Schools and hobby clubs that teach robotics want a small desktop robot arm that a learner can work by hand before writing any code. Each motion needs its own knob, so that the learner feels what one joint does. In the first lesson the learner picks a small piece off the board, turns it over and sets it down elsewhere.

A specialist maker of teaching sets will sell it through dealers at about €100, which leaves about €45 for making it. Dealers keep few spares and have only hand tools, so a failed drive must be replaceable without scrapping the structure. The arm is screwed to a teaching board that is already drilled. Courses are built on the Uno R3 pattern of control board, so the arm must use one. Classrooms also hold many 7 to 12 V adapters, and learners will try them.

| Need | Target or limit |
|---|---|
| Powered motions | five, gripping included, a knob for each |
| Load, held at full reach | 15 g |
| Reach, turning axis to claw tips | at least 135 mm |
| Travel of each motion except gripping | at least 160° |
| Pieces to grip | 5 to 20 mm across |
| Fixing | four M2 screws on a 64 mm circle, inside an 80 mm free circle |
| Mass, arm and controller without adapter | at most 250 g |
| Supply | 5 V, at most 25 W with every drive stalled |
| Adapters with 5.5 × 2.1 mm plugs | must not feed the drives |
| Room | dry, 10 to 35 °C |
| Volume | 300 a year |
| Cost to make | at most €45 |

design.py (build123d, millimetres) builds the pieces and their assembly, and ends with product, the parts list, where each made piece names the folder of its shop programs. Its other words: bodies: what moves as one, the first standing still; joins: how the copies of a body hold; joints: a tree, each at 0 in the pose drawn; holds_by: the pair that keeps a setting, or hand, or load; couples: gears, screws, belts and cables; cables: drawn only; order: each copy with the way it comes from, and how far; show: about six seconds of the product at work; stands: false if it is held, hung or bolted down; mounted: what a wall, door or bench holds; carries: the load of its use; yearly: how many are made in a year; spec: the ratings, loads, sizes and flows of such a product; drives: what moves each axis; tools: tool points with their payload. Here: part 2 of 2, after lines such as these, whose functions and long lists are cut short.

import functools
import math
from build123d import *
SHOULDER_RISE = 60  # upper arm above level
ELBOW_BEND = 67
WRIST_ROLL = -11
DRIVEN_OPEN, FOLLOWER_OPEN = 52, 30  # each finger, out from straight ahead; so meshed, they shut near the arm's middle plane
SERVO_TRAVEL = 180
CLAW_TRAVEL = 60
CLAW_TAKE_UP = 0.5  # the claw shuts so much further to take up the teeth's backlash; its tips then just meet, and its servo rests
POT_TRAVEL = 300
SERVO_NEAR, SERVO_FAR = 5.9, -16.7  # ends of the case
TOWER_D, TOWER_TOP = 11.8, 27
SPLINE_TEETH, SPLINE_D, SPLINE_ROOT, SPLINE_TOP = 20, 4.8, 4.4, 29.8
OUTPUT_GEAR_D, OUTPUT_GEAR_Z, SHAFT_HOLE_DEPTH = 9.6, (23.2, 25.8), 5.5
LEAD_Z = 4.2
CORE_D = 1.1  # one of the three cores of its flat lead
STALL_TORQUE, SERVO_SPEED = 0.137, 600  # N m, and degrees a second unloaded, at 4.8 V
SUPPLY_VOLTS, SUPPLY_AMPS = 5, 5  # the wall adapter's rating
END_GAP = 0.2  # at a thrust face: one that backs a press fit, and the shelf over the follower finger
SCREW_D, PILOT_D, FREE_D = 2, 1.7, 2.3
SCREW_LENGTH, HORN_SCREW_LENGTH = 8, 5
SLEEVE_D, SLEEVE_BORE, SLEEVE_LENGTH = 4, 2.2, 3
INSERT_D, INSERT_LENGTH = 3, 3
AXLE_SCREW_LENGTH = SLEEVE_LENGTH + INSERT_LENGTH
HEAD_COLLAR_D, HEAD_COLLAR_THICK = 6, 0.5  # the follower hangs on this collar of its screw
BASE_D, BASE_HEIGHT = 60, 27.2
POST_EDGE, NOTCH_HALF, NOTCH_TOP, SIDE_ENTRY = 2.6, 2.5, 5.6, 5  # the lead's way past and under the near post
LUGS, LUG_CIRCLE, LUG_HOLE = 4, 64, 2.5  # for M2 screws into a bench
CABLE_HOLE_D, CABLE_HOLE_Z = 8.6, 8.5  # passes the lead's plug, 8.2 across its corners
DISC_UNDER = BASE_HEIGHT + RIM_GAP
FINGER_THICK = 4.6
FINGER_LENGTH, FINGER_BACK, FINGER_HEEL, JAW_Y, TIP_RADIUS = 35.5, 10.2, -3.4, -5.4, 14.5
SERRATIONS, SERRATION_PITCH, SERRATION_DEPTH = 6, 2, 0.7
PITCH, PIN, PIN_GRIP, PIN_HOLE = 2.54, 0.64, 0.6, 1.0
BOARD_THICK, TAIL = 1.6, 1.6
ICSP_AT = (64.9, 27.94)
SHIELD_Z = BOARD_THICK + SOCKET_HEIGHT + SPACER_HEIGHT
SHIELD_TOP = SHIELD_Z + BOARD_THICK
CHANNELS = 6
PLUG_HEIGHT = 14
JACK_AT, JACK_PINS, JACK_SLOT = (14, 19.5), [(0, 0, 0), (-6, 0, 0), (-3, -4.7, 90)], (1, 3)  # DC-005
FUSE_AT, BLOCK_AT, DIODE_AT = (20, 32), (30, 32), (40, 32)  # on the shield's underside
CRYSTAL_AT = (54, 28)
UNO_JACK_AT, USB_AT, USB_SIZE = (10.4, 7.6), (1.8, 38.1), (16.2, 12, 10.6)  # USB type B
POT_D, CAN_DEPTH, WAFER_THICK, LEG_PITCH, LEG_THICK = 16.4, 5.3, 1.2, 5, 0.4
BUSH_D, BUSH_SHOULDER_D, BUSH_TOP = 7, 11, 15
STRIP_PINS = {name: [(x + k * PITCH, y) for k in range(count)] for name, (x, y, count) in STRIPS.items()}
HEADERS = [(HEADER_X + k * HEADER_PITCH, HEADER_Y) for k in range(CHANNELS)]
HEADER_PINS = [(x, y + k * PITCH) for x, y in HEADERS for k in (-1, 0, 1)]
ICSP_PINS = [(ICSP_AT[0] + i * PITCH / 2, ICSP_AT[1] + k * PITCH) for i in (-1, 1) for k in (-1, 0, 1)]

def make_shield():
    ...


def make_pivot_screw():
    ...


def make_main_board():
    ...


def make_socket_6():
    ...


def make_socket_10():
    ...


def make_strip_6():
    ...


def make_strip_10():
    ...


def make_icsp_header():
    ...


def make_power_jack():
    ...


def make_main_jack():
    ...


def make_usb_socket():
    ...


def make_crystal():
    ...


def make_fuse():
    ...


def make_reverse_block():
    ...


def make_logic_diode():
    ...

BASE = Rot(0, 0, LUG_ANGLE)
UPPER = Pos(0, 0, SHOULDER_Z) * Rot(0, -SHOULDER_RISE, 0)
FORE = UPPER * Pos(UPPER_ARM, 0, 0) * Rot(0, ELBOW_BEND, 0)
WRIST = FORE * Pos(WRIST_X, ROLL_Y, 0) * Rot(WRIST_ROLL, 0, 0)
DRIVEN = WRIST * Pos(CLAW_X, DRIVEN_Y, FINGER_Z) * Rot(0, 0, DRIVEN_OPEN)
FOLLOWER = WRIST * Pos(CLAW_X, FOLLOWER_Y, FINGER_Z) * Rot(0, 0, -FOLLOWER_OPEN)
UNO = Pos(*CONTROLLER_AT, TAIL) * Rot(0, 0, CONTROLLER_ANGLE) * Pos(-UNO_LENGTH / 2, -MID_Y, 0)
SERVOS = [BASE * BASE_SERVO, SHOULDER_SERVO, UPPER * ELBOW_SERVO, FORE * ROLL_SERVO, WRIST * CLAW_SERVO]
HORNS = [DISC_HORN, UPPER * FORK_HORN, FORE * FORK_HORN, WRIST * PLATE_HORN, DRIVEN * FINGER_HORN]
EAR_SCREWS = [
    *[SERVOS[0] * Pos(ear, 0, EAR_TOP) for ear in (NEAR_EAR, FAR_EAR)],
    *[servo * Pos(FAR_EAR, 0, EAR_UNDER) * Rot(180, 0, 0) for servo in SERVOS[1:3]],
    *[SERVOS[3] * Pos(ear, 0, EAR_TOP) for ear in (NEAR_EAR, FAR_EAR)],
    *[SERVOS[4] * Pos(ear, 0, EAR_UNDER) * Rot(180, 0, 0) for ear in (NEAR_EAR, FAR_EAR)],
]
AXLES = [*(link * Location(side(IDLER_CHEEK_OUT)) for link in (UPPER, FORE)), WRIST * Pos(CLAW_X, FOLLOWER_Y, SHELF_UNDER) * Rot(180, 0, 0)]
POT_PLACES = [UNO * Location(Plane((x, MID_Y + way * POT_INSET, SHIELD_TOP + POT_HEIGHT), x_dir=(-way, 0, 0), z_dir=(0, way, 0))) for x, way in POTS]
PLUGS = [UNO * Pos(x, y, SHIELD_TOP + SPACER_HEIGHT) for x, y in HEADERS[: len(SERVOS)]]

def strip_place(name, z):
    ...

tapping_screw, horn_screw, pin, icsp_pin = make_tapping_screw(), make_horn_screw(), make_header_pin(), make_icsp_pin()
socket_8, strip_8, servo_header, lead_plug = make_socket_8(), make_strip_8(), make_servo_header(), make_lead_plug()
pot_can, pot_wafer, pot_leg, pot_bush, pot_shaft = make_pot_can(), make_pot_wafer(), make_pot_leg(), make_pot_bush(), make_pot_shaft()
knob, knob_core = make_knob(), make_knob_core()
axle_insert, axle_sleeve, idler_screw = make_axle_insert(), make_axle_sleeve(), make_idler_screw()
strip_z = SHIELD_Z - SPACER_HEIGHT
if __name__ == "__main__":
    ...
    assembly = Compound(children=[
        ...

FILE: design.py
        *[place * axle_insert for place in AXLES],  # Axle insert
        *[place * axle_sleeve for place in AXLES],  # Axle sleeve
        *[place * Pos(0, 0, SLEEVE_LENGTH) * idler_screw for place in AXLES[:2]],  # Idler screw
        AXLES[2] * Pos(0, 0, SLEEVE_LENGTH) * make_pivot_screw(),  # Pivot screw-1
        UNO * make_main_board(),  # Main board-1
        strip_place("analogue", BOARD_THICK) * make_socket_6(),  # Socket 6-1
        *[strip_place(name, BOARD_THICK) * socket_8 for name in ("power", "low")],  # Socket 8
        strip_place("high", BOARD_THICK) * make_socket_10(),  # Socket 10-1
        UNO * Pos(*ICSP_AT, BOARD_THICK) * make_icsp_header(),  # ICSP header-1
        *[UNO * Pos(x, y, BOARD_THICK) * icsp_pin for x, y in ICSP_PINS],  # ICSP pin
        UNO * Pos(*UNO_JACK_AT, BOARD_THICK) * make_main_jack(),  # Main jack-1
        UNO * Pos(*USB_AT, BOARD_THICK) * make_usb_socket(),  # USB socket-1
        UNO * Pos(*CRYSTAL_AT, BOARD_THICK) * make_crystal(),  # Crystal-1
        UNO * Pos(0, 0, SHIELD_Z) * make_shield(),  # Shield-1
        strip_place("analogue", strip_z) * make_strip_6(),  # Pin strip 6-1
        *[strip_place(name, strip_z) * strip_8 for name in ("power", "low")],  # Pin strip 8
        strip_place("high", strip_z) * make_strip_10(),  # Pin strip 10-1
        *[UNO * Pos(x, y, SHIELD_Z) * Rot(180, 0, 0) * pin for x, y in sum(STRIP_PINS.values(), [])],  # Strip pin
        *[UNO * Pos(x, y, SHIELD_TOP) * servo_header for x, y in HEADERS],  # Servo header
        *[UNO * Pos(x, y, SHIELD_TOP) * pin for x, y in HEADER_PINS],  # Header pin
        *[place * lead_plug for place in PLUGS],  # Lead plug
        UNO * Pos(*JACK_AT, SHIELD_TOP) * make_power_jack(),  # Power jack-1
        UNO * Pos(*FUSE_AT, SHIELD_Z) * make_fuse(),  # Fuse-1
        UNO * Pos(*BLOCK_AT, SHIELD_Z) * make_reverse_block(),  # Reverse block-1
        UNO * Pos(*DIODE_AT, SHIELD_Z) * make_logic_diode(),  # Logic diode-1
        *[place * pot_can for place in POT_PLACES],  # Pot can
        *[place * pot_wafer for place in POT_PLACES],  # Pot wafer
        *[place * Pos(k * LEG_PITCH, 0, 0) * pot_leg for place in POT_PLACES for k in (-1, 0, 1)],  # Pot leg
        *[place * pot_bush for place in POT_PLACES],  # Pot bush
        *[place * pot_shaft for place in POT_PLACES],  # Pot shaft
        *[place * knob for place in POT_PLACES],  # Knob
        *[place * knob_core for place in POT_PLACES],  # Knob core
    ])


def at(place, x=0, y=0, z=0):
    return [round(v, 3) for v in (place * Pos(x, y, z)).position]


def way(place, x=0, y=0, z=0):
    return [round(v, 5) for v in (place * Pos(x, y, z)).position - place.position]


def copies(name, count, first=1):
    return [f"{name}-{k}" for k in range(first, first + count)]


def put(names, place=Pos(), direction=(0, 0, 1), travel=30):
    return {"put": [names] if isinstance(names, str) else names, "from": way(place, *direction), "travel": travel}


def servo(k):
    return [f"Servo case-{k}", f"Servo output-{k}"]


def pot(k):
    return [f"Pot can-{k}", f"Pot wafer-{k}", f"Pot bush-{k}", f"Pot shaft-{k}", *copies("Pot leg", 3, 3 * k - 2)]


def with_horn(k):
    """On the bench, a horn is pressed down to its pocket's floor, with a block under the link."""
    return [{"put": [DRIVEN_LINKS[k - 1]]}, put(HORN_NAMES[k - 1], HORNS[k - 1])]


def into_fork(k):
    """A servo enters a fork from behind, then its spline goes into the horn in the leg."""
    clear = SPLINE_TOP - TOWER_TOP - END_GAP + 0.5
    return {"put": servo(k), "path": [way(HORNS[k - 1], z=-clear), way(SERVOS[k - 1], x=-40)]}


def lead(k, carrier, loop):
    """The three cores of a servo's flat lead, from its case through the loop's points to its plug."""
    case, plug = SERVOS[k], PLUGS[k]
    bodies = [carrier, *(body for body, stretch in loop.items() for _ in stretch), "base"]
    points = [Vector(p) for p in (at(case, SERVO_NEAR - 0.5, 0, LEAD_Z), *sum(loop.values(), []), at(plug, z=PLUG_HEIGHT - 1))]
    ways = [Vector(way(case, x=1)), *(((b - a).normalized() + (c - b).normalized()).normalized() for a, b, c in zip(points, points[1:], points[2:])), Vector(0, 0, -1)]
    across = [Vector(way(case, y=1))]
    for a, b in zip(ways, ways[1:]):
        across.append(across[-1] - (a + b) * (across[-1].dot(b) / (1 + a.dot(b))))
    end = Vector(way(plug, y=1))
    if across[-1].dot(end) < 0:
        across = [-v for v in across]
    twist, last = math.degrees(math.atan2(across[-1].cross(end).dot(ways[-1]), across[-1].dot(end))), len(points) - 1
    across = [v.rotate(Axis((0, 0, 0), w), twist * max(0, 2 * i / last - 1)) for i, (v, w) in enumerate(zip(across, ways))]
    gaps = [CORE_D] * last + [PITCH]
    return [
        {"d": CORE_D, "finish": colour, "through": [[body, [round(c, 2) for c in p + v * (core * gap)], [round(c, 3) for c in w]] for body, p, v, w, gap in zip(bodies, points, across, ways, gaps)]}
        for core, colour in ((-1, "#f0962a plastic"), (0, "#c8281e plastic"), (1, "#4e2c26 plastic"))
    ]


# Each lead: the body that carries its servo, then the stretches of its loop with the body that each follows
LOOPS = [
    ("base", {
        "base": [at(BASE, 0, 15, 5), at(BASE, 0, BASE_D / 2 - 1, CABLE_HOLE_Z - 1), (9, 38, 12), (1, 42, 24), (-1, 41, 42), (1, 35, 59), (-5, 28, 72), (-16, 25, 79), (-27, 17, 93), (-44, 3, 99), (-58, -9, 94), (-67, -12, 83), (-74, -15, 69), (-81, -17, 50)],
    }),
    ("turntable", {
        "turntable": [(-3, -7, 68), (-11, -6, 82)],
        "base": [(-18, -9, 94), (-24, -16, 109), (-40, -28, 114), (-55, -39, 116), (-71, -45, 110), (-84, -43, 98), (-89, -38, 82), (-90, -30, 61), (-85, -25, 44)],
    }),
    ("upper arm", {
        "upper arm": [(29, -7.5, 115), (20, -7.5, 116), (9, -5, 109)],
        "base": [(-12, 1, 100), (-29, 2, 105), (-50, -3, 115), (-72, -6, 119), (-92, -13, 112), (-105, -18, 98), (-109, -20, 82), (-101, -23, 61), (-86, -30, 45)],
    }),
    ("forearm", {
        "forearm": [at(FORE, 24, -18.5, 0), at(FORE, 19, -24, 0.5), at(FORE, 9, -24, 5)],
        "upper arm": [(24, -17, 112), (10, -11, 105)],
        "base": [(-12, -3, 96), (-30, -5, 101), (-49, -7, 106), (-62, -8, 99), (-66, -17, 85), (-75, -21, 68), (-76, -30, 52), (-79, -37, 41)],
    }),
    ("wrist", {
        "wrist": [at(WRIST, 11, 19.5, 7.6), at(WRIST, 2, 24.5, 7.6)],
        "forearm": [(54, 18, 111), (33, 13, 113)],
        "upper arm": [(8, 2, 111)],
        "base": [(-16, -13, 101), (-37, -14, 93), (-50, -15, 77), (-68, -27, 60), (-80, -38, 49), (-82, -45, 41)],
    }),
]

KNOBS = range(1, CHANNELS + 1)
HALF_TRAVEL = SERVO_TRAVEL / 2
TIPS_MEET = -(DRIVEN_OPEN + FOLLOWER_OPEN) / 2 - 1
CLAW_SHUT, CLAW_HOLDS = TIPS_MEET - CLAW_TAKE_UP, TIPS_MEET + 4
RANGES = {
    "base yaw": [-HALF_TRAVEL, HALF_TRAVEL],
    "shoulder": [-SHOULDER_RISE, SERVO_TRAVEL - SHOULDER_RISE],
    "elbow": [ELBOW_BEND - HALF_TRAVEL, ELBOW_BEND + HALF_TRAVEL],
    "wrist roll": [-HALF_TRAVEL - WRIST_ROLL, HALF_TRAVEL - WRIST_ROLL],
    "claw": [CLAW_SHUT, TIPS_MEET + CLAW_TRAVEL],
}
AXES = list(RANGES)
KNOB_RATIOS = [POT_TRAVEL / (high - low) for low, high in RANGES.values()]
KNOB_RANGES = [*([ratio * end for end in ends] for ratio, ends in zip(KNOB_RATIOS, RANGES.values())), [-POT_TRAVEL / 2, POT_TRAVEL / 2]]
GRIP = DRIVEN * Rot(0, 0, TIPS_MEET) * Pos(FINGER_LENGTH - SERRATIONS * SERRATION_PITCH / 2, JAW_Y, -FINGER_THICK / 2)
PAYLOAD_KG = 0.015
HORN_NAMES = ["Double horn-1", "Single horn-1", "Single horn-2", "Double horn-2", "Single horn-3"]
DRIVEN_LINKS = ["Turntable-1", "Upper arm-1", "Forearm-1", "Wrist bracket-1", "Driven finger-1"]
MAIN_BOARD = ["Main board-1", "Socket 6-1", *copies("Socket 8", 2), "Socket 10-1", "ICSP header-1", *copies("ICSP pin", 6), "Main jack-1", "USB socket-1", "Crystal-1"]
STRIP_NAMES = {"power": "8-1", "analogue": "6-1", "low": "8-2", "high": "10-1"}
STRIP_OF_PIN = [name for name, pins in STRIP_PINS.items() for _ in pins]
SG90 = "SG90 micro servo 4.8 to 6 V, 1.4 kg cm, 180 degrees, with lead"
UNO_R3 = "Uno R3 microcontroller board, surface-mount, 5 V"
WH148 = "WH148 potentiometer 10k linear, 15 mm knurled shaft"
KNOB = "knob 15 x 17, aluminium shell on a plastic core, for a 6 mm knurled shaft"
PIN_STRIP, SERVO_HEADER = "pin header strip 2.54 mm", "pin header 1x3, 2.54 mm, 3 A"
WHITE, BLACK, TIN = "#f1f1ee plastic", "black plastic", "nickel"


def turned(yaw, shoulder, elbow, roll, claw):
    angles = (yaw, shoulder, elbow, roll, claw)
    return {**dict(zip(AXES, angles)), **{f"knob {k}": angle * ratio for k, angle, ratio in zip(KNOBS, angles, KNOB_RATIOS)}}


product = {
    "name": "Five-servo printed desktop arm with knob controller",
    "yearly": 300,
    "pieces": {
        **{name: {"folder": name.lower().replace(" ", "_"), "material": "PLA", "finish": WHITE} for name in ("Base", "Turntable", "Upper arm", "Forearm", "Wrist bracket", "Driven finger", "Follower finger")},
        "Shield": {"folder": "shield", "material": "FR4", "finish": "#12508c plastic"},
        "Servo case": {"bought": SG90, "material": "ABS", "finish": "#14289b plastic", "grams": 8.6},
        "Servo output": {"bought": SG90, "material": "acetal (POM)", "finish": "white plastic", "grams": 0.4, "threads": [{"male": False, "d": SCREW_D, "pitch": 0.4, "from": [0, 0, SPLINE_TOP], "to": [0, 0, SPLINE_TOP - SHAFT_HOLE_DEPTH]}]},
        "Single horn": {"bought": "SG90 horn, one arm, 20-tooth spline", "material": "PA6", "finish": "#e6e4dc plastic", "grams": 0.2},
        "Double horn": {"bought": "SG90 horn, two arms, 20-tooth spline", "material": "PA6", "finish": "#e6e4dc plastic", "grams": 0.3},
        "Horn screw": {"bought": f"ISO7045 M{SCREW_D}x{HORN_SCREW_LENGTH}"},
        "Ear screw": {"bought": f"TAPPING {SCREW_D}x{SCREW_LENGTH}"},
        "Idler screw": {"bought": f"ISO4762 M{SCREW_D}x{AXLE_SCREW_LENGTH}", "finish": "zinc steel"},
        "Pivot screw": {"bought": f"pan head screw with {HEAD_COLLAR_D} mm collar, cross recess, M{SCREW_D}x{AXLE_SCREW_LENGTH}", "material": "cold-heading steel C10C", "finish": "zinc steel", "grams": 0.3, "threads": [{"male": True, "d": SCREW_D, "pitch": 0.4, "from": [0, 0, 0], "to": [0, 0, -AXLE_SCREW_LENGTH]}]},
        "Axle sleeve": {"bought": f"plain round spacer {SLEEVE_D} x {SLEEVE_BORE} x {SLEEVE_LENGTH}, nickel-plated brass", "material": "brass C360", "finish": TIN, "grams": 0.2},
        "Axle insert": {"bought": f"INSERT M{SCREW_D}x{INSERT_LENGTH}"},
        "Lead plug": {"bought": "servo lead plug, three-way, 2.54 mm, 3 A", "material": "PA6", "finish": BLACK, "grams": 0.4},
        "Main board": {"bought": UNO_R3, "material": "FR4", "finish": "#123c78 plastic", "grams": 14},
        **{f"Socket {n}": {"bought": UNO_R3, "material": "PBT-GF30", "finish": BLACK, "grams": n / 10} for n in (6, 8, 10)},
        "ICSP header": {"bought": UNO_R3, "material": "PBT-GF30", "finish": BLACK, "grams": 0.15},
        "ICSP pin": {"bought": UNO_R3, "material": "brass C260", "finish": TIN, "grams": 0.04},
        "Main jack": {"bought": UNO_R3, "material": "PBT-GF30", "finish": BLACK, "grams": 1.5},
        "USB socket": {"bought": UNO_R3, "material": "steel DC01", "finish": TIN, "grams": 3.5},
        "Crystal": {"bought": UNO_R3, "material": "steel DC01", "finish": TIN, "grams": 0.5},
        **{f"Pin strip {n}": {"bought": PIN_STRIP, "material": "PBT-GF30", "finish": BLACK, "grams": n / 40} for n in (6, 8, 10)},
        "Strip pin": {"bought": PIN_STRIP, "material": "brass C260", "finish": TIN, "grams": 0.04},
        "Servo header": {"bought": SERVO_HEADER, "material": "PBT-GF30", "finish": BLACK, "grams": 0.08},
        "Header pin": {"bought": SERVO_HEADER, "material": "brass C260", "finish": TIN, "grams": 0.04},
        "Power jack": {"bought": "DC-005 barrel jack 5.5 x 2.5, 5 A", "material": "PBT-GF30", "finish": BLACK, "grams": 1.5},
        "Fuse": {"bought": "surface-mount fuse 5 A, time-lag, 6.1 x 2.7", "material": "FR4", "finish": WHITE, "grams": 0.15},
        "Reverse block": {"bought": "P-channel MOSFET, logic level, SO-8", "material": "FR4", "finish": BLACK, "grams": 0.08},
        "Logic diode": {"bought": "Schottky diode 1 A 40 V, SMA", "material": "FR4", "finish": BLACK, "grams": 0.07},
        "Pot can": {"bought": WH148, "material": "steel DC01", "finish": "brass", "grams": 1.8},
        "Pot wafer": {"bought": WH148, "material": "phenolic laminate", "finish": "#8a4a28 plastic", "grams": 0.4},
        "Pot leg": {"bought": WH148, "material": "brass C260", "finish": TIN, "grams": 0.06},
        "Pot bush": {"bought": WH148, "material": "zinc", "finish": "zinc steel", "grams": 2},
        "Pot shaft": {"bought": WH148, "material": "aluminium 6061-T6", "finish": "aluminium", "grams": 1.4},
        "Knob": {"bought": KNOB, "material": "aluminium 1050-H14", "finish": "aluminium", "grams": 0.9},
        "Knob core": {"bought": KNOB, "material": "ABS", "finish": BLACK, "grams": 1.2},
    },
    "bodies": {
        "base": ["Base-1", "Servo case-1", *copies("Ear screw", 2)],
        "turntable": ["Turntable-1", "Servo output-1", "Double horn-1", "Horn screw-1", "Servo case-2", "Ear screw-3", "Axle insert-1", "Axle sleeve-1", "Idler screw-1"],
        "upper arm": ["Upper arm-1", "Servo output-2", "Single horn-1", "Horn screw-2", "Servo case-3", "Ear screw-4", "Axle insert-2", "Axle sleeve-2", "Idler screw-2"],
        "forearm": ["Forearm-1", "Servo output-3", "Single horn-2", "Horn screw-3", "Servo case-4", *copies("Ear screw", 2, 5)],
        "wrist": ["Wrist bracket-1", "Servo output-4", "Double horn-2", "Horn screw-4", "Servo case-5", *copies("Ear screw", 2, 7), "Axle insert-3", "Axle sleeve-3", "Pivot screw-1"],
        "driven finger": ["Driven finger-1", "Servo output-5", "Single horn-3", "Horn screw-5"],
        "follower finger": ["Follower finger-1"],
        **{f"knob {k}": [f"Pot shaft-{k}", f"Knob core-{k}", f"Knob-{k}"] for k in KNOBS},
    },
    "joins": [
        # The drilled bores take out the play, and the pockets carry the torque. Should a bore creep, its link is still shut in
        # between the horn's arm and a thrust face: the base's ring, a servo's tower or the shelf.
        *[[name, link, "press"] for name, link in zip(HORN_NAMES, DRIVEN_LINKS)],
        # The knurled inserts are pressed in hot.
        *[[f"Axle insert-{k}", link, "press"] for k, link in enumerate(("Turntable-1", "Upper arm-1", "Wrist bracket-1"), 1)],
        *[[name, "Main board-1", "solder"] for name in (*copies("ICSP pin", len(ICSP_PINS)), "Main jack-1", "USB socket-1", "Crystal-1")],
        *[[f"Strip pin-{k}", "Shield-1", "solder"] for k in range(1, len(STRIP_OF_PIN) + 1)],
        *[[name, "Shield-1", "solder"] for name in (*copies("Header pin", 3 * CHANNELS), *copies("Pot leg", 3 * CHANNELS), "Power jack-1", "Fuse-1", "Reverse block-1", "Logic diode-1")],
        *[[f"Strip pin-{k}", f"Socket {STRIP_NAMES[name]}", "press"] for k, name in enumerate(STRIP_OF_PIN, 1)],
        *[[f"Lead plug-{k // 3 + 1}", f"Header pin-{k + 1}", "press"] for k in range(3 * len(PLUGS))],
        # Knobs are pushed onto their knurls, and header pins into their bodies.
        *[[f"Knob core-{k}", f"{name}-{k}", "press"] for k in KNOBS for name in ("Pot shaft", "Knob")],
        *[[f"Servo header-{k // 3 + 1}", f"Header pin-{k + 1}", "press"] for k in range(len(HEADER_PINS))],
    ],
    "joints": [
        {"name": "base yaw", "type": "hinge", "on": "base", "moves": "turntable", "at": [0, 0, DISC_UNDER], "axis": [0, 0, 1], "range": RANGES["base yaw"]},
        {"name": "shoulder", "type": "hinge", "on": "turntable", "moves": "upper arm", "at": at(UPPER), "axis": [0, -1, 0], "range": RANGES["shoulder"]},
        {"name": "elbow", "type": "hinge", "on": "upper arm", "moves": "forearm", "at": at(FORE), "axis": [0, -1, 0], "range": RANGES["elbow"]},
        {"name": "wrist roll", "type": "hinge", "on": "forearm", "moves": "wrist", "at": at(WRIST), "axis": way(WRIST, x=1), "range": RANGES["wrist roll"]},
        {"name": "claw", "type": "hinge", "on": "wrist", "moves": "driven finger", "at": at(DRIVEN), "axis": way(WRIST, z=1), "range": RANGES["claw"]},
        {"name": "follower", "type": "hinge", "on": "wrist", "moves": "follower finger", "at": at(FOLLOWER), "axis": way(WRIST, z=1)},
        *[{"name": f"knob {k}", "type": "hinge", "on": "base", "moves": f"knob {k}", "at": at(place, z=BUSH_TOP), "axis": way(place, z=1), "range": ends, "holds_by": [f"Pot shaft-{k}", f"Pot bush-{k}"]} for k, place, ends in zip(KNOBS, POT_PLACES, KNOB_RANGES)],
    ],
    "couples": [{"follows": "follower", "drive": "claw", "ratio": -1, "between": ["Follower finger-1", "Driven finger-1"]}],
    "drives": [{"joint": joint, "by": servo(k), "rated": STALL_TORQUE / 2, "peak": STALL_TORQUE, "speed": SERVO_SPEED, "brake": False} for k, joint in enumerate(AXES, 1)],
    "tools": [{"on": "Wrist bracket-1", "at": at(GRIP), "payload_kg": PAYLOAD_KG}],
    # Servo rail: 5 V at the shield's 5 A jack, its only inlet. The set's certified 5 V 5 A wall adapter feeds it; the adapter is not drawn
    #   Each servo takes 0.5 A under load and is 5 ohm stalled or starting. All five stalled, behind 0.08 ohm of cord, jack and fuse, take 4.7 A with the logic, at 4.6 V.
    #   Under the shield lie a 5 A time-lag fuse, a MOSFET that blocks a reversed supply and, not drawn, a surge clamp and 470 uF
    # Logic rail: 4.7 V, 0.1 A from the servo rail through a Schottky diode, with 100 uF of its own, for the main board and the six potentiometers.
    #   With all five stalled it keeps 4.3 V; the processor needs 3.8 V at 16 MHz.
    # Each servo has its own driver and feedback potentiometer inside, and one three-core lead (orange pulse, red plus, brown minus):
    #   base yaw: header 1, D11, knob on A0     shoulder: header 2, D10, knob on A1    elbow: header 3, D9, knob on A2
    #   wrist roll: header 4, D6, knob on A3    claw: header 5, D5, knob on A4         spare: header 6, D3, knob on A5
    # The main board's program turns each knob's voltage into a pulse every 20 ms, starts the servos one at a time,
    #   and ends the claw's travel where its tips just meet; it is not written here
    # There is no brake, fan or stop button: pulling the adapter's plug cuts all drives.
    "cables": [core for k, (carrier, loop) in enumerate(LOOPS) for core in lead(k, carrier, loop)],
    "carries": [{"on": ["Driven finger-1", "Follower finger-1"], "newtons": 9.81 * PAYLOAD_KG}],
    # Stretched out or loaded the arm tips, so the user screws the base to the bench through its lugs; those four M2 screws are not drawn
    "stands": False, "mounted": ["Base-1", "Main board-1"],
    "order": [
        {"put": ["Base-1"]},
        # The leads of servos 1 and 4 are first threaded, plug ahead, through the base's wall and the forearm's slot.
        {"put": servo(1), "path": [way(BASE, x=SIDE_ENTRY), way(BASE, z=40)]},
        put(copies("Ear screw", 2)),
        # The thrust ring takes a film of silicone grease, and the turntable goes down the spline until its horn seats on the spline's end.
        {"group": "turntable", "steps": [*with_horn(1), put("Axle insert-1", AXLES[0])]},
        put("@turntable"),
        put("Horn screw-1"),
        {"group": "upper arm", "steps": [*with_horn(2), put("Axle insert-2", AXLES[1]), into_fork(2), put("Horn screw-2", HORNS[1])]},
        put("@upper arm", travel=40),
        put("Ear screw-3", EAR_SCREWS[2]),
        # Each sleeve is pushed through its link's bore, which centres it, and its screw is driven tight.
        put("Axle sleeve-1", AXLES[0]),
        put("Idler screw-1", AXLES[0]),
        {"group": "forearm", "steps": [*with_horn(3), into_fork(3), put("Horn screw-3", HORNS[2]), put(servo(4), FORE, (0, 0, -1)), put(copies("Ear screw", 2, 5), SERVOS[3])]},
        put("@forearm", UPPER, (1, 0, 0), 40),
        put("Ear screw-4", EAR_SCREWS[3]),
        put("Axle sleeve-2", AXLES[1]),
        put("Idler screw-2", AXLES[1]),
        {"group": "wrist", "steps": [*with_horn(4), put("Axle insert-3", AXLES[2])]},
        put("@wrist", HORNS[3]),
        put("Horn screw-4", HORNS[3]),
        # The claw servo slides into the shelf by hand, until its ears lie on it; its lead is held aside for the near screw.
        put(servo(5), WRIST),
        put(copies("Ear screw", 2, 7), WRIST),
        {"group": "driven finger", "steps": with_horn(5)},
        put("@driven finger", HORNS[4]),
        put("Horn screw-5", HORNS[4]),
        put("Follower finger-1", AXLES[2]),
        put("Axle sleeve-3", AXLES[2]),
        put("Pivot screw-1", AXLES[2]),
        put(MAIN_BOARD),
        # Each knob is pushed on while its potentiometer's can is backed, before the legs are soldered.
        *[{"group": f"control {k}", "steps": [{"put": pot(k)}, put([f"Knob-{k}", f"Knob core-{k}"], place)]} for k, place in zip(KNOBS, POT_PLACES)],
        {"group": "shield", "steps": [
            {"put": ["Shield-1"]},
            put([*(f"Pin strip {n}" for n in STRIP_NAMES.values()), *copies("Strip pin", len(STRIP_OF_PIN))], direction=(0, 0, -1)),
            put([*copies("Servo header", CHANNELS), *copies("Header pin", 3 * CHANNELS)]),
            put("Power jack-1"),
            put(["Fuse-1", "Reverse block-1", "Logic diode-1"], direction=(0, 0, -1)),
            *[put(f"@control {k}") for k in KNOBS],
        ]},
        put("@shield"),
        put(copies("Lead plug", len(PLUGS))),
    ],
    "show": [
        {"move": turned(-40, -22, -12, 11, 10), "seconds": 1.2},
        {"move": turned(-40, -22, -12, 11, CLAW_HOLDS), "seconds": 0.7},
        {"move": turned(0, 20, 30, 60, CLAW_HOLDS), "seconds": 1.2},
        {"move": turned(55, -22, -12, 11, CLAW_HOLDS), "seconds": 1.3},
        {"move": turned(55, -22, -12, 11, 10), "seconds": 0.6},
        {"move": turned(0, 0, 0, 0, 0), "seconds": 1.2},
    ],
    "spec": {
        "grams": 194, "volts": SUPPLY_VOLTS, "watts": SUPPLY_VOLTS * SUPPLY_AMPS, "mates": [["Base-1", f"PCD {LUG_CIRCLE}"]],
        "work": [{"drive": "claw", "by": "motor", "out": "follower", "travel": CLAW_TRAVEL, "newtons": 1000 * STALL_TORQUE / 4, "rated": 1000 * STALL_TORQUE / 2}],
    },
}
